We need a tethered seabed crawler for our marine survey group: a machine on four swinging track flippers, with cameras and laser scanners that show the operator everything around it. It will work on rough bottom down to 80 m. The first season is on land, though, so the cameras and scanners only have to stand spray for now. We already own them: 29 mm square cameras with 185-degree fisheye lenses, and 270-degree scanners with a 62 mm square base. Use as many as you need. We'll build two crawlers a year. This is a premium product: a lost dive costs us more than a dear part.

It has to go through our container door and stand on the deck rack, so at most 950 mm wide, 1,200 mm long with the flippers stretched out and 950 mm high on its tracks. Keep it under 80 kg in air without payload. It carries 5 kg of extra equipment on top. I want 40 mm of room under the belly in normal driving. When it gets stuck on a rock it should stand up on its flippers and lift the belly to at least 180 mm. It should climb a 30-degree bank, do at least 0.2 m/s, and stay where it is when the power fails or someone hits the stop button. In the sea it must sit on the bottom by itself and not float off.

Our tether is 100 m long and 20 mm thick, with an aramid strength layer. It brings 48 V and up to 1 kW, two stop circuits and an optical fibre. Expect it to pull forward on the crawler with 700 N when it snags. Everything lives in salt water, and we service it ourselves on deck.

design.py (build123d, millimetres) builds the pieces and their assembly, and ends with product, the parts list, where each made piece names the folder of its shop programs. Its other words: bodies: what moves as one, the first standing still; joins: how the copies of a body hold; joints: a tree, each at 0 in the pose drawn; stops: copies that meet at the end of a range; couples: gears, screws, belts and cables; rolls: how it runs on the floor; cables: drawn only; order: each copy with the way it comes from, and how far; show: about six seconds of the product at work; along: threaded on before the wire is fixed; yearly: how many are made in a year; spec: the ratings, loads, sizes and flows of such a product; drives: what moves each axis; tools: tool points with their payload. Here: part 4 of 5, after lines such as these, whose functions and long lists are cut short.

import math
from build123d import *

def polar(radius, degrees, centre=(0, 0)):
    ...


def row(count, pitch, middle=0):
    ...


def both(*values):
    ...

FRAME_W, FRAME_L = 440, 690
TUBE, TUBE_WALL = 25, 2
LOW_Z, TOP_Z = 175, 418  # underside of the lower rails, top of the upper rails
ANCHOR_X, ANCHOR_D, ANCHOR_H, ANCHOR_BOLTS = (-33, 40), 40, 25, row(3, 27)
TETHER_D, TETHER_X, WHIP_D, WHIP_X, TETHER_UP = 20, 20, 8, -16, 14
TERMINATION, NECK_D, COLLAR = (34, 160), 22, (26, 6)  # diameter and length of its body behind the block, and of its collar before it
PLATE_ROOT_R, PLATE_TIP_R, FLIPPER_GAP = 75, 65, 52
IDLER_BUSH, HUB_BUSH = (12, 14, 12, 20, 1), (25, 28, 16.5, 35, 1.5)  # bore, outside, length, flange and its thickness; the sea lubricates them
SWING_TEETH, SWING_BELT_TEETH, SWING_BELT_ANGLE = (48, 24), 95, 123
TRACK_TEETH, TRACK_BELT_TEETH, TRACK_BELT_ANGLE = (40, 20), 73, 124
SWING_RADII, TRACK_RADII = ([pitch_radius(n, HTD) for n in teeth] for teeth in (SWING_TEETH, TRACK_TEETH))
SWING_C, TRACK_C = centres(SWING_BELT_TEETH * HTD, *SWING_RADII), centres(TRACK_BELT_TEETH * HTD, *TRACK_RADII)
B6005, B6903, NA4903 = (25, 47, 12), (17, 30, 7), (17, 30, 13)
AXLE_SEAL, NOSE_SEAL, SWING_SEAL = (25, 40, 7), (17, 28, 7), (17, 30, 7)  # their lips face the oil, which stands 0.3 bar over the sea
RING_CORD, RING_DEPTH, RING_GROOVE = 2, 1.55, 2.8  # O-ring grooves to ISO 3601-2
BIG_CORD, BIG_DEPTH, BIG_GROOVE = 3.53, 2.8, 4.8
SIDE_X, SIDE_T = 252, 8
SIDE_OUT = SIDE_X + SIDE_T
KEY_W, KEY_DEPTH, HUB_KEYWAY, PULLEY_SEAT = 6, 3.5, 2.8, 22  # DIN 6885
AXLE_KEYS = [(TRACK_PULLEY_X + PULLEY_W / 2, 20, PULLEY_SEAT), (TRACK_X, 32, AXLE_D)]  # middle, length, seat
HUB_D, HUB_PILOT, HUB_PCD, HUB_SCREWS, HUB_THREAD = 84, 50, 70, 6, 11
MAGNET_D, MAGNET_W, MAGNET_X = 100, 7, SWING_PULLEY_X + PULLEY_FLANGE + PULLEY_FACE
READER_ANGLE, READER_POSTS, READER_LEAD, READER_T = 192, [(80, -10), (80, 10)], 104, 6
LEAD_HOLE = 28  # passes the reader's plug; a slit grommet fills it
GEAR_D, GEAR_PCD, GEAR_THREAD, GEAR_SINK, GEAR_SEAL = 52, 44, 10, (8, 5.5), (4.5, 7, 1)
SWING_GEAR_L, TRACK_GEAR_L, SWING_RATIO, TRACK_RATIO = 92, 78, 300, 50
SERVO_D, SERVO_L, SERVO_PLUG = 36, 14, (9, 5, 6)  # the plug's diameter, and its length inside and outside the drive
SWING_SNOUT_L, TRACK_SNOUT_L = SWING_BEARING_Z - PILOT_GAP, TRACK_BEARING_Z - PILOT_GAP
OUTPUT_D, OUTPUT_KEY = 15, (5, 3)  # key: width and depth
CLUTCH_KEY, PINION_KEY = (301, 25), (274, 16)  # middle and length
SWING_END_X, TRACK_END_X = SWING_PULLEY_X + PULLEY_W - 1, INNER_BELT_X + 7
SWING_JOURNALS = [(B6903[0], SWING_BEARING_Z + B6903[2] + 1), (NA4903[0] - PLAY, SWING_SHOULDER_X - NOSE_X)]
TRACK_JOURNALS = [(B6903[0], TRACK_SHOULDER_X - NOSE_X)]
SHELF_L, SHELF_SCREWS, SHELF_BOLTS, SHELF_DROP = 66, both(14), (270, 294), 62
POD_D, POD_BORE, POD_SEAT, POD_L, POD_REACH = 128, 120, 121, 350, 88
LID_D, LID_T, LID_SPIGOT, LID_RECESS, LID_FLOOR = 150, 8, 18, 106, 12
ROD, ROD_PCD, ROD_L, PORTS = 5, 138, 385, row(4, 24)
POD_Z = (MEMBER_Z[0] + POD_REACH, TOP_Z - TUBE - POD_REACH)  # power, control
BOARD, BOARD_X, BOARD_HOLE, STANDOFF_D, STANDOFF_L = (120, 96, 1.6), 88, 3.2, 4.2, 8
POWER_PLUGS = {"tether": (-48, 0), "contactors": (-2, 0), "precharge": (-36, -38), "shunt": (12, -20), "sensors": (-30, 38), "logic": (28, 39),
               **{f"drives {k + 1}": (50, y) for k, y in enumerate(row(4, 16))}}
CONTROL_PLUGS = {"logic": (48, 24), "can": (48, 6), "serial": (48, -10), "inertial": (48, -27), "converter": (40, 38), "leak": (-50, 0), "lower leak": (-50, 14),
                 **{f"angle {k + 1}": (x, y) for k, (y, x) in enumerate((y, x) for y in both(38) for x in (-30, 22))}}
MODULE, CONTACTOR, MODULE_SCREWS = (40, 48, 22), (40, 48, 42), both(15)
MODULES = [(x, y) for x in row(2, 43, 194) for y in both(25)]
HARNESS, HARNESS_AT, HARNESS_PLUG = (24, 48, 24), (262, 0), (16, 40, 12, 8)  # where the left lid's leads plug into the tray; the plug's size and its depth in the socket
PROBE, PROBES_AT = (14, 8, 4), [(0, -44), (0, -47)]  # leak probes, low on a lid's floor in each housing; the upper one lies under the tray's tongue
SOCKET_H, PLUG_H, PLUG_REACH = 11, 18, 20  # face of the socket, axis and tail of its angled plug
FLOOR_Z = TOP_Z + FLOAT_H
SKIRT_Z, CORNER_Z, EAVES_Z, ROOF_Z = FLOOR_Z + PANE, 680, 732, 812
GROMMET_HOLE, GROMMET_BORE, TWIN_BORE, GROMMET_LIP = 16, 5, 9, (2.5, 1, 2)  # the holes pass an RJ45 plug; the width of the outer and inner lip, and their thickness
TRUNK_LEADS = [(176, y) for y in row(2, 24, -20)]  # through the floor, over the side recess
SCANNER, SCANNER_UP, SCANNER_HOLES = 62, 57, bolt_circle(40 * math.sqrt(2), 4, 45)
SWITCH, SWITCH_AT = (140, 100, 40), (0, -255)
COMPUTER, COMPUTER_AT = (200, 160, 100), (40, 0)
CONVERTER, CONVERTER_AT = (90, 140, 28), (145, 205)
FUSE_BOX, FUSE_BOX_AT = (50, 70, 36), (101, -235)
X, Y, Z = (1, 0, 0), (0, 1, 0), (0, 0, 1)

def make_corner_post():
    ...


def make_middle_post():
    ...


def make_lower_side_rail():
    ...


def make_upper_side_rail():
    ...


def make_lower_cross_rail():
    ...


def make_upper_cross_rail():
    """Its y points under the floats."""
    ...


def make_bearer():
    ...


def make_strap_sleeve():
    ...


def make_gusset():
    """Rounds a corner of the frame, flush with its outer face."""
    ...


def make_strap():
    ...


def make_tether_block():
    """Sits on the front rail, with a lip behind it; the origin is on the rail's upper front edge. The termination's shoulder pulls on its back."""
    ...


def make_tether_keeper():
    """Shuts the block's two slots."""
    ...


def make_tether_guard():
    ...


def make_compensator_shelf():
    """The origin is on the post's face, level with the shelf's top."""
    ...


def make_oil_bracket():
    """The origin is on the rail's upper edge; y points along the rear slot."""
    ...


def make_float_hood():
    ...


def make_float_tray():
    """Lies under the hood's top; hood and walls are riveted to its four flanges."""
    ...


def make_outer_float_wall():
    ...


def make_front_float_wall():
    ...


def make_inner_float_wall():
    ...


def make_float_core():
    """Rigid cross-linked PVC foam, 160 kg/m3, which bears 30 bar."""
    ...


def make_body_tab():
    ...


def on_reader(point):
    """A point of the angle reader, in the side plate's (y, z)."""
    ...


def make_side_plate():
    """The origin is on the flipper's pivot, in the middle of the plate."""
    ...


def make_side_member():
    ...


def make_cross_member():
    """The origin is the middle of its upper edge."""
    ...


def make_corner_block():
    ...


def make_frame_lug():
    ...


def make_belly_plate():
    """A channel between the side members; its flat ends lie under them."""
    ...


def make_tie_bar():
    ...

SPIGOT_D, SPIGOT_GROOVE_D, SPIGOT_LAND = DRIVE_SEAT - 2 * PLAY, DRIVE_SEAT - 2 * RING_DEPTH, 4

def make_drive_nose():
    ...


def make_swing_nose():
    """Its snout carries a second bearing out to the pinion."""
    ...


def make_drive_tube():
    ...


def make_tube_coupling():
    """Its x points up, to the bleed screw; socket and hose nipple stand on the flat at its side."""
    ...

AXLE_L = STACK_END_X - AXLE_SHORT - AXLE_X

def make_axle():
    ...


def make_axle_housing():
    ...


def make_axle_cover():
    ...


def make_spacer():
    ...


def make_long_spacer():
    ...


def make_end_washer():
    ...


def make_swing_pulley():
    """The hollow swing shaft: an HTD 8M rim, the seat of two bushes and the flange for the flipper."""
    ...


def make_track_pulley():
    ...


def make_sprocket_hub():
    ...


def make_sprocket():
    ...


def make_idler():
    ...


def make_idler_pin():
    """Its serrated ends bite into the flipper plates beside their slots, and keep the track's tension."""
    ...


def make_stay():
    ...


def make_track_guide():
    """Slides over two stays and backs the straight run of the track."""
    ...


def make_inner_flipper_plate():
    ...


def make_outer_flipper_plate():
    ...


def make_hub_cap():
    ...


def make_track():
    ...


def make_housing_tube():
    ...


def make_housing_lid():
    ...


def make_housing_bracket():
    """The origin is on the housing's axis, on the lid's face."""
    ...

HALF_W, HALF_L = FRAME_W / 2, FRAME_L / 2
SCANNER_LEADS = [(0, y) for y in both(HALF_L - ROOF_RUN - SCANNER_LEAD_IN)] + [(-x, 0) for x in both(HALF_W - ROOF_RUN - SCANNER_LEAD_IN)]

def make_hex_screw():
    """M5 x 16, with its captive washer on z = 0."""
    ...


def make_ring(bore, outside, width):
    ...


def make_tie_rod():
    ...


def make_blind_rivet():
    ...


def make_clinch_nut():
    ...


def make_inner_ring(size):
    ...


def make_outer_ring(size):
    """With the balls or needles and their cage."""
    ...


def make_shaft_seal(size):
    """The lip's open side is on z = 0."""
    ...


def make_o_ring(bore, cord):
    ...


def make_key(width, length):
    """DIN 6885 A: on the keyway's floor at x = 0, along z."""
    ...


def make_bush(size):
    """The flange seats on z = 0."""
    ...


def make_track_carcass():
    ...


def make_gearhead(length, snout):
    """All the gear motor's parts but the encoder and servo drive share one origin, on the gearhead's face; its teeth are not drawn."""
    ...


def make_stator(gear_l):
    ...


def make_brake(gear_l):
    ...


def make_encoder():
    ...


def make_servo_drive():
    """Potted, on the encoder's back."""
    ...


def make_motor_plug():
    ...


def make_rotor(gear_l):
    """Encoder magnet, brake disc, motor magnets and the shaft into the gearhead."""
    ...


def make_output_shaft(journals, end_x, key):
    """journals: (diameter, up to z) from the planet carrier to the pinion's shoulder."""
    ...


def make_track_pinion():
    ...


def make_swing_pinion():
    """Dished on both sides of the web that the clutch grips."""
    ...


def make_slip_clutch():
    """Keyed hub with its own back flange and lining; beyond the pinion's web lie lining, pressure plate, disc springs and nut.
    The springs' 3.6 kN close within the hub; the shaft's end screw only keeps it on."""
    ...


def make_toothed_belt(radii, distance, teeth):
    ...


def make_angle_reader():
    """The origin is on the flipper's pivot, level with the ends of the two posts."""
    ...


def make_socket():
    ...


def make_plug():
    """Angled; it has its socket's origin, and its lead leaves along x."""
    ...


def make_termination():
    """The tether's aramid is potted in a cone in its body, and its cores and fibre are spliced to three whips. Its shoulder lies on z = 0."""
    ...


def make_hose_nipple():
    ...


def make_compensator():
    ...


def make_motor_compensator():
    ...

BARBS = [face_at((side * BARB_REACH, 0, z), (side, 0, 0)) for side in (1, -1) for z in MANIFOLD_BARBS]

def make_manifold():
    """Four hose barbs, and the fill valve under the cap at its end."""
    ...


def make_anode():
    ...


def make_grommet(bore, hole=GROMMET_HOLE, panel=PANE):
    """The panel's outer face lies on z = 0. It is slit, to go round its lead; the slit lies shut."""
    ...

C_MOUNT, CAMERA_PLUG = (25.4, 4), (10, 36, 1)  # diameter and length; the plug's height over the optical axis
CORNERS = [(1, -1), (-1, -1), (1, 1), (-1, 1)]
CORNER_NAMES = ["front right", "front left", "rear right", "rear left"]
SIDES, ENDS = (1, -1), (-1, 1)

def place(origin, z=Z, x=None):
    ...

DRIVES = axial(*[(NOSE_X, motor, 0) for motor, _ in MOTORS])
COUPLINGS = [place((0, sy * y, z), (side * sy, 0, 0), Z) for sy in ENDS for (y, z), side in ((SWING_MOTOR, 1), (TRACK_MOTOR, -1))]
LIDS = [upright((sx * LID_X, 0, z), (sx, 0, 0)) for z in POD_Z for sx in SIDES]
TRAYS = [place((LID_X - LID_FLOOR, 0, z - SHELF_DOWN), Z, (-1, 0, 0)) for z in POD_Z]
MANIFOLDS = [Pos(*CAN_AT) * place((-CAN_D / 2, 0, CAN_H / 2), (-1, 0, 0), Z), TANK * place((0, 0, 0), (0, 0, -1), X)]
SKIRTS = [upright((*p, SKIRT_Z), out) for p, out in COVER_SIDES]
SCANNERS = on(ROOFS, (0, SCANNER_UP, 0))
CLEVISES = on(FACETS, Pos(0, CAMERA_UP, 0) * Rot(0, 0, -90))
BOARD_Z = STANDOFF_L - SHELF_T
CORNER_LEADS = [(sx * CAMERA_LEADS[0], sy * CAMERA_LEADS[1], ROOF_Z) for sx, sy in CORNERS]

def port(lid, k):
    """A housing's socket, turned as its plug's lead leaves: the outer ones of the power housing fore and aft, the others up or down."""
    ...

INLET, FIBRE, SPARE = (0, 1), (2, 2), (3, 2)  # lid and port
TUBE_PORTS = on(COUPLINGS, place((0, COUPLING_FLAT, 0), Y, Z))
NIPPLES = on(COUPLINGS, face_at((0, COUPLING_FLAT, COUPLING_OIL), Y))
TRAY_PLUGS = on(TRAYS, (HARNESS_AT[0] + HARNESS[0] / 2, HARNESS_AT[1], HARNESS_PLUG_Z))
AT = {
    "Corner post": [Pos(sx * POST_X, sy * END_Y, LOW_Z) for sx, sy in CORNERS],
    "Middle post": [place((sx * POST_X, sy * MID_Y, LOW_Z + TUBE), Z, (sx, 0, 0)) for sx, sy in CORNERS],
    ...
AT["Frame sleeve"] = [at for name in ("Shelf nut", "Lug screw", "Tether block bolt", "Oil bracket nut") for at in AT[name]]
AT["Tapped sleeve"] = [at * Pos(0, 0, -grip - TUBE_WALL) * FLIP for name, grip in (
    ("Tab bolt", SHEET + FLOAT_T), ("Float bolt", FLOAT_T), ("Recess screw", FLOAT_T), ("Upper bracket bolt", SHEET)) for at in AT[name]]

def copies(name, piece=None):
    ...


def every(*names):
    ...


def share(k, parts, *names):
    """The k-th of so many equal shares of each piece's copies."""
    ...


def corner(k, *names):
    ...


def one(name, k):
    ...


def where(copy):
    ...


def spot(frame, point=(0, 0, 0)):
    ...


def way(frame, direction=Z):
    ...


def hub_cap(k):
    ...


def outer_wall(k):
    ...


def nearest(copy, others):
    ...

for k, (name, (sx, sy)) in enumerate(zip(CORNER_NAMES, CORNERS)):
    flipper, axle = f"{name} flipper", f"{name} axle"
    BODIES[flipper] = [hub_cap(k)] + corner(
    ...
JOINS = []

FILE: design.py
for k, (sx, sy) in enumerate(CORNERS):
    side, end = k % 2, k // 2
    post, middle = one("Corner post", k), one("Middle post", k)
    JOINS += [[a, b, "weld"] for a, b in (
        (post, one("Lower side rail", side)), (post, one("Lower cross rail", end)), (post, one("Upper side rail", k)), (post, one("Upper cross rail", end)),
        (middle, one("Lower side rail", side)), (middle, one("Upper side rail", k)), (middle, one("Upper cross rail", 2 + end)),
        (one("Bearer", side), one("Upper cross rail", end)), (one("Bearer", side), one("Upper cross rail", 2 + end)), (one("Strap sleeve", k), middle))]
    rails = [one("Upper side rail", k)] * 2 + [one("Upper cross rail", end), one("Lower cross rail", end)]
    JOINS += [[gusset, tube, "weld"] for gusset, *tubes in zip(corner(k, "Gusset"), (post, middle, post, post), rails) for tube in tubes]
    end_wing, side_wing, facet = corner(k, "End wing", "Side wing", "Corner facet")
    JOINS += [[a, b, "glue"] for a, b in (
        (end_wing, one("End skirt", end)), (side_wing, one("Side skirt", side)), (end_wing, side_wing), (end_wing, one("End roof", end)), (side_wing, one("Side roof", side)),
        (facet, end_wing), (facet, side_wing), (facet, one("End roof", end)), (facet, one("Side roof", side)), (facet, "Top pane-1"),
        (one("Cleat", k), "Cover floor-1"), (one("Float core", k), outer_wall(k)), (one("Float core", k), one("Inner float wall", k)),
        (one("Magnet ring", k), one("Swing pulley", k)), corner(k, "Needle bearing inner ring", "Swing output shaft"))]
    JOINS += [[copy, seat, "press"] for name, seat in (
        ("Clinch nut", one("Float hood", k)), ("Axle bearing inner ring", one("Axle", k)), ("Axle seal", one("Axle housing", k)),
        ("Idler bush", one("Idler", k)), ("Needle bearing outer ring", one("Swing nose", k))) for copy in corner(k, name)]
    JOINS.append([one("Track", k), one("Track carcass", k), "overmould"])
    JOINS += [[copy, seat, "press"] for copy, seat in zip(corner(k, "Hub bush"), [one("Swing pulley", k)] * 2 + [hub_cap(k)])]
    JOINS += [[copy, shaft, "press"] for copy, shaft in zip(corner(k, "Nose bearing inner ring"), corner(k, "Swing output shaft", "Track output shaft"))]
JOINS += [[copy, "Middle post-1", "weld"] for copy in every("Frame sleeve")[:len(SHELF_BOLTS)]]
JOINS += [[copy, nearest(copy, every("Lower cross rail", "Upper cross rail")), "weld"] for copy in every("Frame sleeve", "Tapped sleeve")[len(SHELF_BOLTS):]]
# The plugs are pushed in by hand and held by their locking sleeves or latches
JOINS += [[plug, nearest(plug, every("Swing servo drive", "Track servo drive")), "press"] for plug in every("Motor plug")]
for a, b, kind in (*[(f"{name} plug", f"{name} socket", "press") for name in ("Lid", "Inlet", "Fibre", "Tube", "Tray")], ("Camera plug", "Camera", "press"),
                   ("Swing seal", "Swing nose", "press"), ("Nose seal", "Drive nose", "press"), ("End roof", "End skirt", "glue"), ("Side roof", "Side skirt", "glue")):
    JOINS += [[first, second, kind] for first, second in zip(every(a), every(b))]
JOINS += [[roof, "Top pane-1", "glue"] for roof in every("End roof", "Side roof")]
JOINS += [[standoff, one("Board tray", k), "press"] for k in range(2) for standoff in share(k, 2, "Standoff")]
# These stand on adhesive foam tape
JOINS += [[unit, "Cover floor-1", "glue"] for unit in every("Sensor supply", "Fuse box")] + [["Leak probe-1", "Housing lid-2", "glue"], ["Leak probe-2", "Housing lid-3", "glue"]]

# Order of assembly

BACK, LEFT = (0, 0, -1), (-1, 0, 0)


def put(copies, direction=Z, travel=60):
    """Steps that bring these copies in, each from the given direction of its own."""
    ways = {}
    for copy in copies:
        ways.setdefault(tuple(way(where(copy), direction)), []).append(copy)
    return [{"put": some, "from": list(side), "travel": travel} for side, some in ways.items()]


def in_turn(*lots, direction=Z, travel=60):
    return [step for lot in lots for step in put([lot] if isinstance(lot, str) else lot, direction, travel)]


def bring(copies, side, travel):
    return [{"put": copies, "from": list(side), "travel": travel}]


def reached_in(copies, rise, reach):
    """Fasteners beside a housing: brought in along y from their own end of the machine, and then onto their threads."""
    return [{"put": [copy for copy in copies if where(copy).position.Y * sy > 0], "path": [[0, 0, rise], [0, sy * reach, 0]]} for sy in ENDS]


def group(name, steps, side, travel):
    return [{"group": name, "steps": steps}, *bring([f"@{name}"], side, travel)]


def laid_on(copies):
    return [{"put": [copy], "in_place": "wound"} for copy in copies]


def screwed(*names):
    return in_turn(*[every(name) for name in names], travel=45)


def bearing(name, k):
    return [one(f"{name} bearing inner ring", k), one(f"{name} bearing outer ring", k)]


def housing(k):
    """Each lid gets its rings and sockets; the right one carries the tray, over which the tube slides. The left one's leads are plugged in at the tube's mouth."""
    def lid(n):
        def own(*names):
            return [copy for copy in every(*names) if nearest(copy, every("Housing lid")) == one("Housing lid", n)]
        steps = put([one("Housing lid", n)]) + laid_on(share(n, 4, "Lid O-ring")) + put(own("Leak probe"))
        return steps + in_turn(own("Lid socket", "Inlet socket", "Fibre socket", "Blanking plug", "Vent seal", "Lid anode"), own("Vent screw", "Lid anode screw"))
    units = every(*(("Contactor", "Shunt regulator"), ("Serial server", "Inertial unit", "Fibre converter"))[k]) + [one("Tray socket", k)]
    tray = put([one("Board tray", k)]) + put(share(k, 2, "Standoff"), BACK, 20) + in_turn(units, share(k, 2, "Module screw"))
    steps = lid(2 * k) + group(f"tray {k + 1}", tray, LEFT, 60) + put(share(k, 2, "Tray screw"), travel=20)
    steps += in_turn(every("Power board", "Controller board")[k], share(k, 2, "Board screw")) + put([one("Housing tube", k)], BACK, POD_L + 10)
    steps += put([one("Tray plug", k)], X, 100) + group(f"left lid {k + 1}", lid(2 * k + 1), LEFT, 60) + put(share(k, 2, "Tie rod"), travel=ROD_L + 10)
    return steps + put(share(k, 2, "Housing bracket"), X) + put(share(k, 2, "Tie rod nut"))


def bleed(n):
    return in_turn(one("Bleed seal", n), one("Bleed screw", n))


def side_plate(k):
    axle = put([one("Axle", k)]) + put(bearing("Axle", 2 * k), BACK) + put(bearing("Axle", 2 * k + 1), travel=AXLE_L)
    cover = put([one("Axle cover", k)]) + laid_on([one("Axle cover O-ring", k)]) + put([one("Axle nipple", k)]) + bleed(len(COUPLINGS) + k)
    inboard = (-CORNERS[k][0], 0, 0)
    steps = put([one("Axle housing", k)]) + group(f"axle {k + 1}", axle, inboard, AXLE_L + 20) + group(f"axle cover {k + 1}", cover, inboard, 30)
    steps += put(corner(k, "Axle cover screw")) + put(corner(k, "Axle seal"), travel=150) + bring([one("Side plate", k)], (CORNERS[k][0], 0, 0), 160)
    return steps + in_turn(*[corner(k, name) for name in ("Axle housing screw", "Reader post", "Reader post screw")]) + put(corner(k, "Lead bush"), travel=20)


def drive_tube(n):
    """Two gear motors on their noses, back to back on one coupling. Each gets its tube first, so that its lead is plugged in at the tube's mouth."""
    end, stage = divmod(n, 2)
    parts = [f"{('Swing', 'Track')[stage]} {part}" for part in ("gearhead", "stator", "brake", "encoder", "servo drive", "rotor", "output shaft")]
    steps = put([one("Tube coupling", n)]) + laid_on(share(n, 4, "Coupling O-ring")) + put([one("Tube socket", n), one("Hose nipple", n)]) + bleed(n)
    for k in (2 * end, 2 * end + 1):
        d = 2 * k + stage
        nose = put([one(("Swing nose", "Drive nose")[stage], k)]) + laid_on([one("Nose O-ring", d)]) + put(bearing("Nose", d), BACK)
        nose += bring(corner(k, *parts), way(DRIVES[d], BACK), 110) + in_turn(share(d, 8, "Gearhead screw seal"), share(d, 8, "Gearhead screw"))
        nose += put([one("Nose seal", k)]) if stage else in_turn(bearing("Needle", k), one("Swing seal", k))
        nose += put([one("Drive tube", d)], BACK, 220) + put([one("Motor plug", d)])
        steps += group(f"gear motor {d + 1}", nose, way(DRIVES[d]), 60)
    return steps


def flipper(k):
    out, bushes = (CORNERS[k][0], 0, 0), corner(k, "Hub bush")
    slide = lambda *lots: [step for lot in lots for step in bring([lot] if isinstance(lot, str) else lot, out, 150)]
    hub = put([one("Swing pulley", k)]) + put(bushes[:2])
    idler = put([one("Idler", k)]) + put(corner(k, "Idler bush"))
    plate = put([one("Inner flipper plate", k)]) + in_turn(*[corner(k, name) for name in ("Stay", "Inner stay screw", "Idler pin", "Inner pin screw")])
    steps = put(corner(k, "Clutch key", "Pinion key", "Pulley key"), X, 12) + slide(one("Track pinion", k), one("Track pulley", k), corner(k, "Slip clutch", "Swing pinion"))
    steps += in_turn(corner(k, "Pinion washer"), corner(k, "Pinion screw")) + laid_on([one("Track drive belt", k)]) + slide(one("Long spacer", k))
    steps += group(f"swing hub {k + 1}", hub, out, 130) + laid_on([one("Swing belt", k)]) + in_turn(corner(k, "Magnet ring", "Angle reader"), corner(k, "Reader screw"), travel=110)
    steps += group(f"inner plate {k + 1}", plate, out, 90) + put(corner(k, "Flange screw")) + put([one("Sprocket key", k)], X, 12)
    # The track goes round its wheels and guides on the bench, where they lie closer together, and all slide on as one
    wheels = in_turn(one("Sprocket hub", k), one("Sprocket", k), corner(k, "Sprocket screw")) + group(f"idler {k + 1}", idler, out, 70) + slide(corner(k, "Track guide"))
    steps += group(f"track {k + 1}", wheels + laid_on(corner(k, "Track", "Track carcass")), out, 150) + slide(one("Outer flipper plate", k))
    steps += put(corner(k, "Outer stay screw", "Outer pin screw")) + in_turn(one("Spacer", k), one("End washer", k), one("Axle screw", k))
    return steps + group(f"hub cap {k + 1}", in_turn(hub_cap(k), bushes[2]), out, 60) + put(corner(k, "Hub cap screw"))


def float_bolts(k):
    """All go in from outside; those in the side recess are turned by a spanner."""
    return put(corner(k, "Body tab")) + put(corner(k, "Tab bolt", "Tab screw", "Float bolt")) + put(corner(k, "Recess screw"), travel=20)


def float_block(k):
    steps = put([one("Float hood", k)]) + put(corner(k, "Clinch nut"), travel=230) + put([one("Float tray", k)], BACK, 230) + put(corner(k, "Hood rivet"))
    side = CORNERS[k][0]
    steps += bring([one("Inner float wall", k)], (-side, 0, 0), 30) + put([one("Float core", k)], X, 190) + bring([outer_wall(k)], (side, 0, 0), 30)
    return steps + put(corner(k, "Wall rivet"))


def frame():
    steps = put(["Lower cross rail-1"]) + bring(every("Corner post")[:2], Z, 60) + bring(every("Lower side rail"), Y, 60) + bring(every("Corner post")[2:], Y, 60)
    steps += put(["Lower cross rail-2"], Y) + in_turn(every("Middle post"), every("Upper side rail"), every("Upper cross rail")) + put(every("Bearer"), Y, FRAME_L)
    steps += put(every("Frame sleeve", "Strap sleeve", "Tapped sleeve"), travel=TUBE) + put(every("Gusset"), travel=30)
    steps += put(every("Frame lug"), (0, -1, 0)) + screwed("Lug screw") + put(every("Tether block")) + screwed("Tether block bolt")
    steps += put(every("Tether guard"), BACK, 30) + screwed("Guard screw")
    for n, (holder, can, side, name) in enumerate((("Compensator shelf", "Compensator", X, "Shelf"), ("Oil bracket", "Motor compensator", Y, "Oil bracket"))):
        unit = in_turn(every(holder), every(can), share(n, 2, "Compensator screw"), one("Oil manifold", n))
        steps += group(can.lower(), unit, side, 150) + screwed(f"{name} bolt", f"{name} nut")
    steps += put(every("Strap")) + screwed("Strap bolt", "Strap nut")
    return steps + group("control housing", housing(1), BACK, 240) + reached_in(every("Upper bracket bolt"), -20, 130)


def hood():
    steps = put(every("Top pane")) + in_turn(every("End roof", "Side roof"), every("Corner facet"), direction=BACK)
    steps += [step for name in ("End skirt", "Side skirt", "End wing", "Side wing") for step in bring(every(name), BACK, 60)]
    steps += put(every("Grommet", "Scanner grommet"), travel=20)
    steps += in_turn(every("Scanner plate"), every("Laser scanner"), every("Camera clevis"), travel=30) + screwed("Scanner screw", "Clevis screw")
    for k in range(len(CORNERS)):
        camera = put([one("Camera foot", k)]) + in_turn(*[corner(k, name) for name in ("Camera", "Camera screw", "Fisheye lens", "Camera plug")])
        steps += group(f"camera {k + 1}", camera, way(CLEVISES[k]), 60)
    return steps + screwed("Tilt bolt", "Tilt nut")


ORDER = put(every("Belly plate")) + bring(every("Side member"), Z, 60) + screwed("Belly screw")
ORDER += group("power housing", housing(0), Z, 200) + screwed("Lower bracket bolt") + reached_in(every("Bracket nut"), 25, 130)
for k in (0, 2):
    ORDER += group(f"side plate {k + 1}", side_plate(k), X, 120) + put(corner(k, "Side plate screw"))
for k, sy in enumerate(ENDS):
    cross = put([one("Cross member", k)]) + put(share(k, 2, "Corner block"), BACK)
    cross += in_turn(*[share(k, 2, name) for name in ("Cross member screw", "Anode", "Anode bolt", "Equipment screw")])
    ORDER += group(f"cross member {k + 1}", cross, (0, sy, 0), 60) + put(corner(2 * k, "Corner block screw"))
ORDER += group("frame", frame(), Z, 240) + screwed("Lug bolt") + put(every("Lug nut"), travel=15)
for n in range(len(COUPLINGS)):
    ORDER += group(f"drive tube {n + 1}", drive_tube(n), LEFT, 620)
ORDER += bring(every("Tie bar"), LEFT, 540)
for k in (1, 3):
    ORDER += group(f"side plate {k + 1}", side_plate(k), LEFT, 120) + put(corner(k, "Side plate screw", "Corner block screw"))
# The noses' screws are run in here, and locked once the belts are on and tensioned
ORDER += screwed("Nose screw", "Tie bar screw") + put(every("Lid plug", "Inlet plug", "Fibre plug", "Tube plug"), travel=12)
ORDER += bring(every("Tether termination"), Z, 60) + in_turn(every("Tether keeper"), every("Keeper screw"))
for k in range(len(CORNERS)):
    ORDER += flipper(k) + group(f"float {k + 1}", float_block(k), Z, 120) + float_bolts(k)
boxes = bring(every("Cleat", "Network switch", "Image computer", "Sensor supply", "Fuse box"), Z, 60) + screwed("Box screw", "Payload screw", "Payload nut")
ORDER += group("cover floor", put(every("Cover floor")) + put(every("Floor grommet"), travel=20) + boxes, Z, 60)
ORDER += screwed("Floor screw") + group("hood", hood(), Z, 130) + screwed("Skirt screw")


def lead(d, colour, *stops):
    """A cable through stops: a point, (point, direction) or (point, direction, body). Without a direction it runs smoothly on."""
    stops = [s if isinstance(s[0], (tuple, list)) else (s,) for s in stops]
    points, through = [Vector(*s[0]) for s in stops], []
    for k, (point, *more) in enumerate(stops):
        heading = Vector(*more[0]) if more else sum(((b - a).normalized() for a, b in zip(points[max(k - 1, 0):k + 1], points[max(k, 1):k + 2])), Vector())
        through.append([more[1] if more[1:] else "chassis", [round(v, 2) for v in point], [round(v, 3) for v in heading.normalized()]])
    return {"d": d, "finish": f"{colour} rubber", "through": through}


def out_of(frame, point, direction):
    return spot(frame, point), way(frame, direction)


def into(frame, point, direction):
    return spot(frame, point), way(frame, [-v for v in direction])


def coil(frame, width, height, turns, pitch, start, tighter=(8, 6)):
    """Loops in a frame's xy plane, anticlockwise from the angle start; the last is tighter than the first."""
    stops = []
    for k in range(round(8 * turns) + 1):
        u, v = polar(1, start + 45 * k)
        wide, high = (size - less * k / (8 * turns) for size, less in zip((width, height), tighter))
        stops.append(out_of(frame, (u * wide / 2, v * high / 2, pitch * k / 8), (-v * wide, u * high, 2 * pitch / math.pi)))
    return stops


TAIL, STEM = ((PLUG_REACH, 0, PLUG_H), X), ((0, 0, -10), BACK)  # where a plug's lead leaves, and a socket's wires
PLUG_TOP = BOARD_Z + BOARD[2] + 8
FRONT = (0, -1, 0)
TETHER_Z, WHIPS_Y = TOP_Z + TETHER_UP, ANCHOR_D + TERMINATION[1] - HALF_L


def on_board(k, plug):
    x, y = (POWER_PLUGS, CONTROL_PLUGS)[k][plug]
    return TRAYS[k] * Pos(BOARD_X + x, y, PLUG_TOP)


def on_module(k, n, x=0, y=0):
    return TRAYS[k] * Pos(MODULES[n][0] + x, MODULES[n][1] + y, (CONTACTOR if k == 0 and n < 2 else MODULE)[2])


def on_harness(k, n):
    return TRAYS[k] * Pos(HARNESS_AT[0], row(7, 6)[n], HARNESS[2])


def jumper(d, colour, a, b):
    """A wire in a housing between two upright plugs."""
    (ax, ay, az), (bx, by, bz) = spot(a), spot(b)
    return lead(d, colour, out_of(a, (0, 0, 0), Z), ((ax + bx) / 2, (ay + by) / 2, max(az, bz) + 18), into(b, (0, 0, 0), Z))


def over_units(d, colour, a, b, high=30):
    """A wire in a housing between two upright plugs, this high over its axis."""
    (ax, ay, az), (bx, by, _) = spot(a), spot(b)
    toward, z = math.copysign(1, bx - ax), min(POD_Z, key=lambda axis: abs(axis - az)) + high
    return lead(d, colour, out_of(a, (0, 0, 0), Z), ((ax + toward * 22, 0.8 * ay, z), (toward, 0, 0)), ((bx - toward * 20, 0.8 * by, z), (toward, 0, 0)), into(b, (0, 0, 0), Z))


def service_loop(colour, k, n):
    """From the tray's plug to a socket of the left lid, long enough to hold the lid 150 mm off the tube."""
    start, size = (HARNESS_PLUG[0], PORTS[n] / 3, 0), 44 + 5 * n
    loop = coil(TRAY_PLUGS[k] * place((HARNESS_PLUG[0] + 14, 0, size / 2 - 6), X, Y), size, size, 0.875, 10, -45, (0, 0))
    return lead(2.5, colour, out_of(TRAY_PLUGS[k], start, X), *loop[:-1], into(port(2 * k + 1, n), *STEM))


def motor_lead(tube, drive):
    """From the coupling's socket, with a loop that lets the tube stand off while it is plugged in."""
    frame, plug = COUPLINGS[tube], AT["Motor plug"][drive]
    along = math.copysign(1, (frame.inverse() * plug).position.Z)
    turn = [out_of(frame, (x, y, along * z), heading) for x, y, z, heading in ((-1, 2, 1, (0, -1, 0)), (7.5, -7, 3, X))]
    return lead(2.5, "black", out_of(TUBE_PORTS[tube], *STEM), *turn, *coil(frame * Pos(0, 0, along * 6), 32, 30, 0.875, along * 8, 0, (6, 4)), into(plug, (0, 0, SERVO_PLUG[2]), Z))


def hose(manifold, barb, nipple, *stops):
    return lead(5, "#b9b49c", out_of(MANIFOLDS[manifold] * BARBS[barb], (0, 0, 0), Z), *stops, into(nipple, (0, 0, 12), Z))


def fuse_way(n):
    return (FUSE_BOX_AT[0] + both(12)[n % 2], FUSE_BOX_AT[1] + row(3, 20)[n // 2], SKIRT_Z + FUSE_BOX[2]), Z


def to_socket(d, colour, plug, socket):
    """A wire in a housing from an upright plug, over the boards, to a bulkhead socket."""
    (ax, ay, az), (bx, by, bz) = spot(plug), spot(socket, STEM[0])
    toward, high = math.copysign(1, bx - ax), bz + 26
    over = [((ax + toward * 20, 0.9 * ay, high), (toward, 0, 0)), ((bx - toward * 48, 0.8 * by, high), (toward, 0, 0))] if abs(bx - ax) > 80 else [(0.7 * ax + 0.3 * bx, (ay + by) / 2, bz + 13)]
    return lead(d, colour, out_of(plug, (0, 0, 0), Z), *over, into(socket, *STEM))


def trunk(k):
    """Up the front wall of the side recess, and through a grommet in the cover's floor."""
    (x, y), tied = TRUNK_LEADS[k], 6 * k - 38
    return ((x + 16, tied, 385), Z), ((x - 12, tied, 470), Z), ((x, y, FLOOR_Z - 12), Z), ((x, y, SKIRT_Z + 8), Z)


def switch_port(n):
    return (SWITCH_AT[0] + row(10, 13)[n], SWITCH_AT[1] + SWITCH[1] / 2, SKIRT_Z + SWITCH[2] / 2), FRONT


def down_to_switch(n):
    (x, y, z), _ = switch_port(n)
    return ((x, y + 45, z + 50), BACK), switch_port(n)


# Supply and wiring
# 48 V, 20 A: isolated surface supply with remote sense > 100 m of tether (2 x 16 mm2, 0.22 ohm: 4.4 V lost at most) > termination > power whip
#   > power board > two contactors in series > four 7.5 A fuses > one cable to each drive tube > its two servo drives (a motor takes 2.3 A at
#   peak torque). Each drive sits on its motor and works its phases, encoder and brake, so a tube's 8 contacts carry only 48 V and CAN:
#   two each for plus and return, a pair in and a pair out. The bus runs from drive to drive; the last has its 120 ohm switched on.
# Stop, 24 V, 0.4 A: the console's two-channel safety relay feeds each contactor's coil through its own pair in the tether and the stop whip,
#   and reads their mirror contacts before it resets. The second closes a second later, when 47 ohm across it have charged the drives. The
#   stop button drops both: all eight brakes close, a shunt regulator takes what the motors feed back, and controller and video stay on.
# 12 V, 0.5 A: converter on the power board > link > controller board > serial server and fibre converter. The link also carries CAN and
#   the lower leak probe.
# 5 V, 0.5 A: regulator on the controller board > controller, inertial unit, two leak probes and four angle readers, each on its own lead.
# 12 V, 7.5 A: fused 48 V (green) > sensor supply under the cover > fuse box > image computer (35 W), four scanners (8 W each) and the switch
#   (22 W), which feeds the four cameras by PoE.
# Data: ship > tether > fibre whip > optical socket > fibre converter > serial server > controller > CAN; and fibre converter > switch (orange)
#   > cameras, scanners and image computer (white).
CABLES = [
    lead(TETHER_D, "#2c3036", ((TETHER_X, -HALF_L - COLLAR[1] - 0.2, TETHER_Z), FRONT), ((48, -412, 372), (0.4, 0, -1)),
         (92, -400, 290), (141, -370, 191), ((163, -368, 110), (0.15, -0.1, -1)), ((165, -465, TETHER_D / 2), FRONT), ((150, -560, TETHER_D / 2), (-0.3, -1, 0))),
    lead(WHIP_D, "black", ((TETHER_X - 6, WHIPS_Y, TETHER_Z + 6), Y), ((6, -113, 470), (-0.2, 0, 1)), ((-8, -150, 500), FRONT), ((WHIP_X, -290, TETHER_Z), FRONT),
         ((WHIP_X, -HALF_L, TETHER_Z), FRONT), ((-26, -373, 405), (-0.3, 0, -1)), ((-34, -343, 377), Y),
         (0, -230, 366), ((55, -135, 345), (0.5, 0.8, -0.4)), ((85, -100, 280), (0.2, 0, -1)), ((130, -104, 145), (0.6, 0, -1)), ((195, -90, 88), (0.4, 1, -0.2)),
         ((201, -48, 80), Y), into(port(*INLET), *TAIL)),
    lead(5, "black", ((TETHER_X, WHIPS_Y, TETHER_Z - 8), Y), ((TETHER_X + 8, -122, 398), BACK), ((50, -170, 362), (0.3, -1, -0.6)),
         *coil(place((20, -205, 325), (0, 1, -0.6), X), 76, 50, 2.5, -6, 0, (14, 8)), ((-40, -160, 352), (-0.6, 1, 0)), ((-85, -100, 280), (-0.2, 0, -1)),
         ((-130, -104, 145), (-0.6, 0, -1)), ((-195, -90, 88), (-0.4, 1, -0.2)), ((-201, -48, 80), Y), into(port(1, 2), *TAIL)),
    lead(5, "#e2672e", ((TETHER_X + 8, WHIPS_Y, TETHER_Z + 6), Y), ((30, -45, 430), Y), ((80, 12, 424), X), ((165, 12, 416), X), ((201, 12, 375), BACK), into(port(*FIBRE), *TAIL)),
    lead(8, "black", out_of(port(0, 0), *TAIL), ((190, -120, 146), FRONT), ((150, -215, 178), (-0.6, -0.6, 0.5)),
         *coil(place((142, -238, 258), Y, (-1, 0, 0)) * Pos(0, 0, -36), 156, 102, 4.5, 7, -45, (56, 32)), ((125, -232, 212), (-1, 0, 0)), into(TUBE_PORTS[1], *TAIL)),
    lead(8, "black", out_of(port(1, 3), *TAIL), ((-190, -120, 146), FRONT), ((-150, -240, 176), (0.7, -0.6, 0.3)),
         *coil(place((-55, -300, 260), FRONT, X), 188, 110, 4.5, -7, -90, (56, 32)), ((-125, -225, 326), (-0.3, 1, 0.1)), ((-128, -150, 328), Y), ((-85, -108, 296), (1, 0, -0.4)),
         into(TUBE_PORTS[0], *TAIL)),
    lead(8, "black", out_of(port(1, 0), *TAIL), ((-188, 130, 148), Y), (-150, 215, 180), ((-85, 238, 225), (1, 0, 0.3)), into(TUBE_PORTS[3], *TAIL)),
    lead(8, "black", out_of(port(0, 3), *TAIL), ((165, 104, 170), (-0.5, 0.1, 1)), ((120, 106, 255), (-0.6, 0, 1)), into(TUBE_PORTS[2], *TAIL)),
    lead(6, "black", out_of(port(1, 1), *TAIL), ((-214, 30, 100), (-0.7, 0.7, 0)), ((-231, 44, 125), Z), ((-230, 22, 205), Z), into(port(3, 1), *TAIL)),
    lead(5, "#1f9a7c", out_of(port(0, 2), *TAIL), ((214, 30, 100), (0.7, 0.7, 0)), ((231, 44, 125), Z), ((230, 0, 205), (0, -0.3, 1)), ((213, -24, 275), Z),
         *trunk(1), *coil(place((170, 65, 688), LEFT, FRONT), 78, 66, 1.5, -7, 45),
         ((CONVERTER_AT[0] + 30, CONVERTER_AT[1] - CONVERTER[1] / 2, SKIRT_Z + 16), Y)),
    lead(5, "#e2672e", out_of(port(2, 1), *TAIL), *trunk(0), ((180, -110, 712), FRONT), ((192, -215, 712), (0, -1, -0.3)),
         *coil(place((165, -285, 668), (-1, 1, 0), (1, 1, 0)), 90, 82, 2.75, 7, 0), ((150, -190, 708), (-1, 0.5, 0)), *down_to_switch(9)),
    lead(5, "black", fuse_way(5), ((135, -185, 690), (0.5, 1, 0)), ((170, -110, 640), (0, 1, -0.2)), *coil(place((164, -32, 676), X, Y), 84, 76, 2.25, 4, -90),
         ((COMPUTER_AT[0] + COMPUTER[0] / 2, 25, SKIRT_Z + 85), LEFT)),
    lead(5, "#f0f0ec", ((SWITCH[0] / 2 - 15, SWITCH_AT[1] + SWITCH[1] / 2, SKIRT_Z + 32), Y), ((55, -185, 672), Z),
         *coil(place((0, -250, 688), (0, -0.7, 1), X), 120, 76, 3.75, 5, 90, (24, 12)), (70, -200, 712), ((70, COMPUTER_AT[1] - COMPUTER[1] / 2, SKIRT_Z + 50), Y)),
    lead(5, "black", ((CONVERTER_AT[0] - CONVERTER[0] / 2, CONVERTER_AT[1], SKIRT_Z + 14), LEFT), ((-85, 100, SKIRT_Z + 8), FRONT), ((-85, -70, SKIRT_Z + 8), FRONT),
         ((10, -135, SKIRT_Z + 8), X), ((FUSE_BOX_AT[0], FUSE_BOX_AT[1] + FUSE_BOX[1] / 2, SKIRT_Z + 14), FRONT)),
    lead(4, "black", fuse_way(0), ((72, -268, 680), (-1, -0.7, 0)), ((SWITCH[0] / 2 - 14, SWITCH_AT[1] - 26, SKIRT_Z + SWITCH[2]), BACK)),
    lead(8, "#cfcabc", (-12, -362, 100), ((-27, -357, 165), (-0.3, 0, 1)), ((-30, -356, 187), Z), ((-35, -333, 211), Y), ((-39, -308, 184), BACK),
         ((-41, -331, 158), FRONT), ((-32, -364, 130), (0.4, -0.3, -1)), (-20, -368, 98)),  # rope
    *[lead(3.5, "black", *coil(place(at, X, Y), 54, 32, 1, 0, 0, (0, 0))) for at in ((-55, -284, 213), (-55, -284, 307), (142, -258, 301))],  # cable ties
]
# Oil hoses; those that cross the control housing pass over it, clear of its way out through the belly
CABLES += [
    hose(1, 0, NIPPLES[0], ((48, 95, 388), (0, -1, -0.3)), ((48, 45, 382), FRONT), ((42, -50, 380), FRONT), ((22, -92, 322), BACK)),
    hose(1, 2, NIPPLES[1], ((-48, 95, 388), (0, -1, -0.3)), ((-48, 45, 382), FRONT), ((-52, -70, 380), FRONT), ((-50, -200, 335), (0, -1, -0.8)), ((-22, -248, 262), BACK)),
    hose(1, 3, NIPPLES[2], ((-42, 110, 358), (0, -0.4, -1)), ((-28, 92, 312), (0.3, 0, -1))),
    hose(1, 1, NIPPLES[3], ((45, 160, 372), (0, 1, -0.5)), ((35, 235, 320), (0, 0.5, -1)), ((20, 248, 258), BACK)),
    hose(0, 2, AT["Axle nipple"][0], ((138, -108, 270), BACK), ((138, -110, 190), (0, -0.2, -1)), ((136, -200, 110), (0, -1, -0.5)), ((138, -255, 91), FRONT)),
    hose(0, 3, AT["Axle nipple"][1], ((112, -106, 255), (-0.3, 0, -1)), ((55, -112, 170), (-1, -0.3, -0.7)), ((-100, -190, 110), (-1, -1, -0.4)), ((-138, -255, 91), FRONT)),
    hose(0, 0, AT["Axle nipple"][2], ((141, -85, 379), Y), ((141, 60, 379), Y), ((143, 105, 320), BACK), ((143, 110, 200), (0, 0.2, -1)), ((136, 200, 110), (0, 1, -0.5)), ((138, 255, 91), Y)),
    hose(0, 1, AT["Axle nipple"][3], ((101, -106, 369), (-1, 0.5, 0.1)), ((50, -45, 375), (-1, 1, 0)), ((-50, 50, 375), (-1, 1, 0)), ((-95, 102, 330), (-0.4, 0.1, -1)),
         ((-135, 110, 200), (0, 0.2, -1)), ((-136, 200, 110), (0, 1, -0.5)), ((-138, 255, 91), Y))]
for k, (sx, sy) in enumerate(CORNERS):
    side, end, name = k % 2, k // 2, CORNER_NAMES[k]
    y, z = on_reader((READER_LEAD, 0))
    angle_port = port(2 + side, 3 * (sx * sy > 0))
    CABLES.append(lead(5, "black", ((sx * (SIDE_OUT + FLIPPER_GAP), sy * y, z), (-sx, 0, 0)), ((sx * (SIDE_X - 2), sy * y, z), (-sx, 0, 0)), ((sx * 230, sy * 158, 80), (0, -sy, 0.8)),
                       ((sx * 229, sy * 42, 200), (0, -0.3 * sy, 1)), into(angle_port, *TAIL)))
    CABLES.append(over_units(2.5, "#3060b0", on_board(1, f"angle {k + 1}"), on_harness(1, 6 * end)) if side else to_socket(2.5, "#3060b0", on_board(1, f"angle {k + 1}"), angle_port))
    x, y, z = CORNER_LEADS[k]
    over = [((x * 0.5, 100, 765), FRONT), ((x * 0.4, -100, 750), FRONT)] if sy > 0 else [((x * 0.6, y + 35, 755), (-sx, 1, -0.3))]
    CABLES.append(lead(5, "black", (*out_of(AT["Camera plug"][k], (0, 0, CAMERA_PLUG[1]), Z), f"{name} camera"), ((x + sx * 12, y + sy * 12, z + 17), (-sx, -sy, 0)),
                       ((x, y, z + 2), BACK), ((x, y, z - 12), BACK), *over, *down_to_switch((7, 2, 6, 3)[k])))
    over = ([], [((0, 100, 745), FRONT), ((0, -100, 745), FRONT)], [((85, -60, 752), FRONT)], [((-85, -60, 752), FRONT)])[k]
    x, y, z = fuse_way(k + 1)[0]
    for u, ending in ((-2, down_to_switch((4, 5, 8, 1)[k])), (2, [((x, y, z + 35), BACK), ((x, y, z), BACK)])):  # a scanner's data and its 12 V
        inward, at = way(SKIRTS[k], BACK), Vector(*SCANNER_LEADS[k], ROOF_Z) + Vector(*way(SCANNERS[k], X)) * u
        CABLES.append(lead(4, "black", out_of(SCANNERS[k], (u, SCANNER / 2 - 1, 24), Y), (tuple(at - Vector(*inward) * 19 + Vector(0, 0, 19)), inward),
                           (tuple(at + Vector(0, 0, 2)), BACK), (tuple(at - Vector(0, 0, 12)), BACK), *over, *ending))
    CABLES += [motor_lead(2 * end + stage, 2 * k + stage) for stage in range(2)]
RED, YELLOW, BLUE, ORANGE = "#b02020", "#d0b020", "#3060b0", "#e2672e"
CABLES += [
    # Power housing
    *[to_socket(d, RED, on_board(0, plug), port(0, n)) for d, plug, n in ((7, "tether", 1), (2.5, "sensors", 2), (2.5, "drives 4", 0), (2.5, "drives 1", 3))],
    *[over_units(2.5, RED, on_board(0, plug), on_harness(0, n)) for plug, n in (("drives 2", 2), ("drives 3", 4), ("logic", 6))],
    *[over_units(4, RED, on_board(0, "contactors"), on_module(0, n, -10), 40) for n in range(2)],
    jumper(4, RED, on_module(0, 0, 10, 6), on_module(0, 1, 10, -6)), over_units(2, RED, on_board(0, "precharge"), on_module(0, 0, 10, 6), 38),
    over_units(2.5, RED, on_board(0, "shunt"), on_module(0, 2)),
    *[over_units(2, YELLOW, on_harness(0, 1 + 4 * n), on_module(0, n, 10, (-1) ** n * -10), 36) for n in range(2)],
    *[to_socket(2, YELLOW, on_harness(0, 3), port(0, n)) for n in (0, 3)],
    *[service_loop(YELLOW if n == 2 else RED, 0, n) for n in range(len(PORTS))],
    lead(2, BLUE, out_of(LIDS[1], (0, PROBES_AT[0][1] + PROBE[1] / 2, -LID_FLOOR - 2), Y), out_of(LIDS[1], (0, -17, -LID_FLOOR - 2), Y),
         out_of(LIDS[1], (-3, -7, -LID_FLOOR - 13), (-1, 1, -1)), into(port(1, 1), *STEM)),
    # Control housing
    *[over_units(2.5, colour, on_board(1, plug), on_harness(1, n)) for colour, plug, n in ((RED, "logic", 4), (YELLOW, "can", 3), (BLUE, "lower leak", 5))],
    *[service_loop(RED if n == 1 else BLUE, 1, n) for n in (0, 1, 3)],
    lead(2, BLUE, out_of(on_board(1, "leak"), (0, 0, 0), Z), out_of(TRAYS[1], (20, -30, 24), (-0.6, -1, -0.6)),
         out_of(TRAYS[1], (15, -37, -4), BACK), out_of(TRAYS[1], (16, -15, -25), (0, 1, -0.3)), into(AT["Leak probe"][1], (0, 0, PROBE[2]), Z)),
    jumper(2, BLUE, on_board(1, "serial"), on_module(1, 0, -10)), jumper(2, BLUE, on_board(1, "inertial"), on_module(1, 1)),
    over_units(2, RED, on_board(1, "converter"), on_module(1, 2, 10, 12), 24), jumper(3, ORANGE, on_module(1, 0, 10), on_module(1, 2, -5)),
    *[to_socket(2, ORANGE, on_module(1, 2, 10, y), port(2, n)) for y, n in ((0, 1), (-10, 2))]]


if __name__ == "__main__":
    assembly = Compound(children=[
        *copies("Corner post", make_corner_post()),  # Corner post
        *copies("Middle post", make_middle_post()),  # Middle post
        *copies("Lower side rail", make_lower_side_rail()),  # Lower side rail
        *copies("Upper side rail", make_upper_side_rail()),  # Upper side rail
        *copies("Lower cross rail", make_lower_cross_rail()),  # Lower cross rail
        *copies("Upper cross rail", make_upper_cross_rail()),  # Upper cross rail
        *copies("Bearer", make_bearer()),  # Bearer
        *copies("Gusset", make_gusset()),  # Gusset
        *copies("Strap", make_strap()),  # Strap
        *copies("Strap bolt"),  # Strap bolt
        *copies("Strap sleeve", make_strap_sleeve()),  # Strap sleeve
        *copies("Strap nut"),  # Strap nut
        *copies("Tether block", make_tether_block()),  # Tether block
        *copies("Tether block bolt"),  # Tether block bolt
        *copies("Tether termination", make_termination()),  # Tether termination
        *copies("Tether keeper", make_tether_keeper()),  # Tether keeper
        *copies("Keeper screw"),  # Keeper screw
        *copies("Tether guard", make_tether_guard()),  # Tether guard
        *copies("Guard screw"),  # Guard screw
        *copies("Compensator shelf", make_compensator_shelf()),  # Compensator shelf
        *copies("Shelf bolt"),  # Shelf bolt
        *copies("Shelf nut"),  # Shelf nut
        *copies("Compensator", make_compensator()),  # Compensator
        *copies("Oil manifold", make_manifold()),  # Oil manifold

        *copies("Compensator screw"),  # Compensator screw
        *copies("Oil bracket", make_oil_bracket()),  # Oil bracket
        *copies("Oil bracket bolt"),  # Oil bracket bolt
        *copies("Oil bracket nut"),  # Oil bracket nut
        *copies("Motor compensator", make_motor_compensator()),  # Motor compensator
        *copies("Float hood", make_float_hood()),  # Float hood
        *copies("Float tray", make_float_tray()),  # Float tray
        *copies("Front float wall", make_front_float_wall()),  # Front float wall
        *copies("Outer float wall", make_outer_float_wall()),  # Outer float wall
        *copies("Inner float wall", make_inner_float_wall()),  # Inner float wall
        *copies("Float core", make_float_core()),  # Float core
        *copies("Hood rivet", make_blind_rivet()),  # Hood rivet
        *copies("Wall rivet", make_blind_rivet()),  # Wall rivet
        *copies("Clinch nut", make_clinch_nut()),  # Clinch nut
        *copies("Body tab", make_body_tab()),  # Body tab
        *copies("Tab screw"),  # Tab screw
        *copies("Tab bolt"),  # Tab bolt
        *copies("Float bolt"),  # Float bolt
        *copies("Recess screw", make_hex_screw()),  # Recess screw
        *copies("Belly plate", make_belly_plate()),  # Belly plate
        *copies("Belly screw"),  # Belly screw
        *copies("Side member", make_side_member()),  # Side member
        *copies("Side plate", make_side_plate()),  # Side plate
        *copies("Side plate screw"),  # Side plate screw
        *copies("Cross member", make_cross_member()),  # Cross member
        *copies("Corner block", make_corner_block()),  # Corner block
        *copies("Cross member screw"),  # Cross member screw
        *copies("Corner block screw"),  # Corner block screw
        *copies("Frame lug", make_frame_lug()),  # Frame lug
        *copies("Lug screw"),  # Lug screw
        *copies("Lug bolt"),  # Lug bolt
        *copies("Lug nut"),  # Lug nut
        *copies("Anode", make_anode()),  # Anode
        *copies("Anode bolt"),  # Anode bolt
        *copies("Equipment screw"),  # Equipment screw
        *copies("Tie bar", make_tie_bar()),  # Tie bar
        *copies("Tie bar screw"),  # Tie bar screw
        *copies("Swing nose", make_swing_nose()),  # Swing nose
        *copies("Drive nose", make_drive_nose()),  # Drive nose
        *copies("Nose screw", make_hex_screw()),  # Nose screw
        *copies("Nose O-ring", make_o_ring(SPIGOT_GROOVE_D, RING_CORD)),  # Nose O-ring
        *copies("Swing seal", make_shaft_seal(SWING_SEAL)),  # Swing seal
        *copies("Nose seal", make_shaft_seal(NOSE_SEAL)),  # Nose seal
        *copies("Nose bearing inner ring", make_inner_ring(B6903)),  # Nose bearing inner ring
        *copies("Nose bearing outer ring", make_outer_ring(B6903)),  # Nose bearing outer ring
        *copies("Needle bearing inner ring", make_inner_ring(NA4903)),  # Needle bearing inner ring
        *copies("Needle bearing outer ring", make_outer_ring(NA4903)),  # Needle bearing outer ring
        *copies("Gearhead screw seal", make_ring(*GEAR_SEAL)),  # Gearhead screw seal
        *copies("Gearhead screw"),  # Gearhead screw
        *copies("Drive tube", make_drive_tube()),  # Drive tube
        *copies("Tube coupling", make_tube_coupling()),  # Tube coupling
        *copies("Coupling O-ring", make_o_ring(SPIGOT_GROOVE_D, RING_CORD)),  # Coupling O-ring
        *copies("Tube socket", make_socket()),  # Tube socket
        *copies("Tube plug", make_plug()),  # Tube plug
        *copies("Hose nipple", make_hose_nipple()),  # Hose nipple
        *copies("Bleed seal", make_ring(*GEAR_SEAL)),  # Bleed seal
        *copies("Bleed screw"),  # Bleed screw
        *copies("Motor plug", make_motor_plug()),  # Motor plug
        *copies("Swing gearhead", make_gearhead(SWING_GEAR_L, SWING_SNOUT_L)),  # Swing gearhead
        *copies("Swing stator", make_stator(SWING_GEAR_L)),  # Swing stator
        *copies("Swing brake", make_brake(SWING_GEAR_L)),  # Swing brake
        *copies("Swing encoder", make_encoder()),  # Swing encoder
        *copies("Swing servo drive", make_servo_drive()),  # Swing servo drive
        *copies("Swing rotor", make_rotor(SWING_GEAR_L)),  # Swing rotor
        *copies("Swing output shaft", make_output_shaft(SWING_JOURNALS, SWING_END_X, CLUTCH_KEY)),  # Swing output shaft
        *copies("Track gearhead", make_gearhead(TRACK_GEAR_L, TRACK_SNOUT_L)),  # Track gearhead
        *copies("Track stator", make_stator(TRACK_GEAR_L)),  # Track stator
        *copies("Track brake", make_brake(TRACK_GEAR_L)),  # Track brake
        *copies("Track encoder", make_encoder()),  # Track encoder
        *copies("Track servo drive", make_servo_drive()),  # Track servo drive
        *copies("Track rotor", make_rotor(TRACK_GEAR_L)),  # Track rotor
        *copies("Track output shaft", make_output_shaft(TRACK_JOURNALS, TRACK_END_X, PINION_KEY)),  # Track output shaft
        *copies("Clutch key", make_key(OUTPUT_KEY[0], CLUTCH_KEY[1])),  # Clutch key
        *copies("Pinion key", make_key(OUTPUT_KEY[0], PINION_KEY[1])),  # Pinion key
        *copies("Slip clutch", make_slip_clutch()),  # Slip clutch
        *copies("Swing pinion", make_swing_pinion()),  # Swing pinion
        *copies("Track pinion", make_track_pinion()),  # Track pinion
        *copies("Pinion washer", make_ring(6.4, 28, 2)),  # Pinion washer
        *copies("Pinion screw"),  # Pinion screw
        *copies("Swing belt", make_toothed_belt(SWING_RADII, SWING_C, SWING_BELT_TEETH)),  # Swing belt
        *copies("Track drive belt", make_toothed_belt(TRACK_RADII, TRACK_C, TRACK_BELT_TEETH)),  # Track drive belt
        *copies("Axle housing", make_axle_housing()),  # Axle housing
        *copies("Axle housing screw"),  # Axle housing screw
        *copies("Axle cover", make_axle_cover()),  # Axle cover
        *copies("Axle nipple", make_hose_nipple()),  # Axle nipple
        *copies("Axle cover O-ring", make_o_ring(B6005[1] - 2 * RING_DEPTH, RING_CORD)),  # Axle cover O-ring
        *copies("Axle cover screw"),  # Axle cover screw
        *copies("Axle seal", make_shaft_seal(AXLE_SEAL)),  # Axle seal
        *copies("Axle bearing inner ring", make_inner_ring(B6005)),  # Axle bearing inner ring
        *copies("Axle bearing outer ring", make_outer_ring(B6005)),  # Axle bearing outer ring
        *copies("Axle", make_axle()),  # Axle
        *copies("Pulley key", make_key(KEY_W, AXLE_KEYS[0][1])),  # Pulley key
        *copies("Sprocket key", make_key(KEY_W, AXLE_KEYS[1][1])),  # Sprocket key
        *copies("Track pulley", make_track_pulley()),  # Track pulley
        *copies("Spacer", make_spacer()),  # Spacer
        *copies("Long spacer", make_long_spacer()),  # Long spacer
        *copies("Hub bush", make_bush(HUB_BUSH)),  # Hub bush
        *copies("Sprocket hub", make_sprocket_hub()),  # Sprocket hub
        *copies("Sprocket", make_sprocket()),  # Sprocket
        *copies("Sprocket screw"),  # Sprocket screw
        *copies("End washer", make_end_washer()),  # End washer
        *copies("Axle screw"),  # Axle screw
        *copies("Swing pulley", make_swing_pulley()),  # Swing pulley
        *copies("Magnet ring", make_ring(HUB_D, MAGNET_D, MAGNET_W)),  # Magnet ring
        *copies("Angle reader", make_angle_reader()),  # Angle reader
        *copies("Lead bush", make_grommet(GROMMET_BORE, LEAD_HOLE, SIDE_T)),  # Lead bush
        *copies("Reader post", make_stay()),  # Reader post
        *copies("Reader post screw"),  # Reader post screw
        *copies("Reader screw"),  # Reader screw
        *copies("Inner flipper plate", make_inner_flipper_plate()),  # Inner flipper plate
        *copies("Outer flipper plate", make_outer_flipper_plate()),  # Outer flipper plate
        *copies("Flange screw"),  # Flange screw
        *copies("Stay", make_stay()),  # Stay
        *copies("Inner stay screw"),  # Inner stay screw
        *copies("Outer stay screw"),  # Outer stay screw
        *copies("Track guide", make_track_guide()),  # Track guide
        *copies("Idler pin", make_idler_pin()),  # Idler pin
        *copies("Inner pin screw"),  # Inner pin screw
        *copies("Outer pin screw"),  # Outer pin screw
        *copies("Idler", make_idler()),  # Idler
        *copies("Idler bush", make_bush(IDLER_BUSH)),  # Idler bush
        *copies("Track", make_track()),  # Track
        *copies("Track carcass", make_track_carcass()),  # Track carcass
        *copies("Front hub cap", make_hub_cap()),  # Front hub cap
        *copies("Rear hub cap", make_hub_cap()),  # Rear hub cap
        *copies("Hub cap screw"),  # Hub cap screw
        *copies("Housing tube", make_housing_tube()),  # Housing tube
        *copies("Housing lid", make_housing_lid()),  # Housing lid
        *copies("Lid O-ring", make_o_ring(POD_SEAT - 2 * BIG_DEPTH, BIG_CORD)),  # Lid O-ring
        *copies("Tie rod", make_tie_rod()),  # Tie rod
        *copies("Tie rod nut"),  # Tie rod nut
        *copies("Housing bracket", make_housing_bracket()),  # Housing bracket
        *copies("Lower bracket bolt"),  # Lower bracket bolt
        *copies("Upper bracket bolt", make_hex_screw()),  # Upper bracket bolt
        *copies("Bracket nut"),  # Bracket nut
        *copies("Lid socket", make_socket()),  # Lid socket
        *copies("Lid plug", make_plug()),  # Lid plug
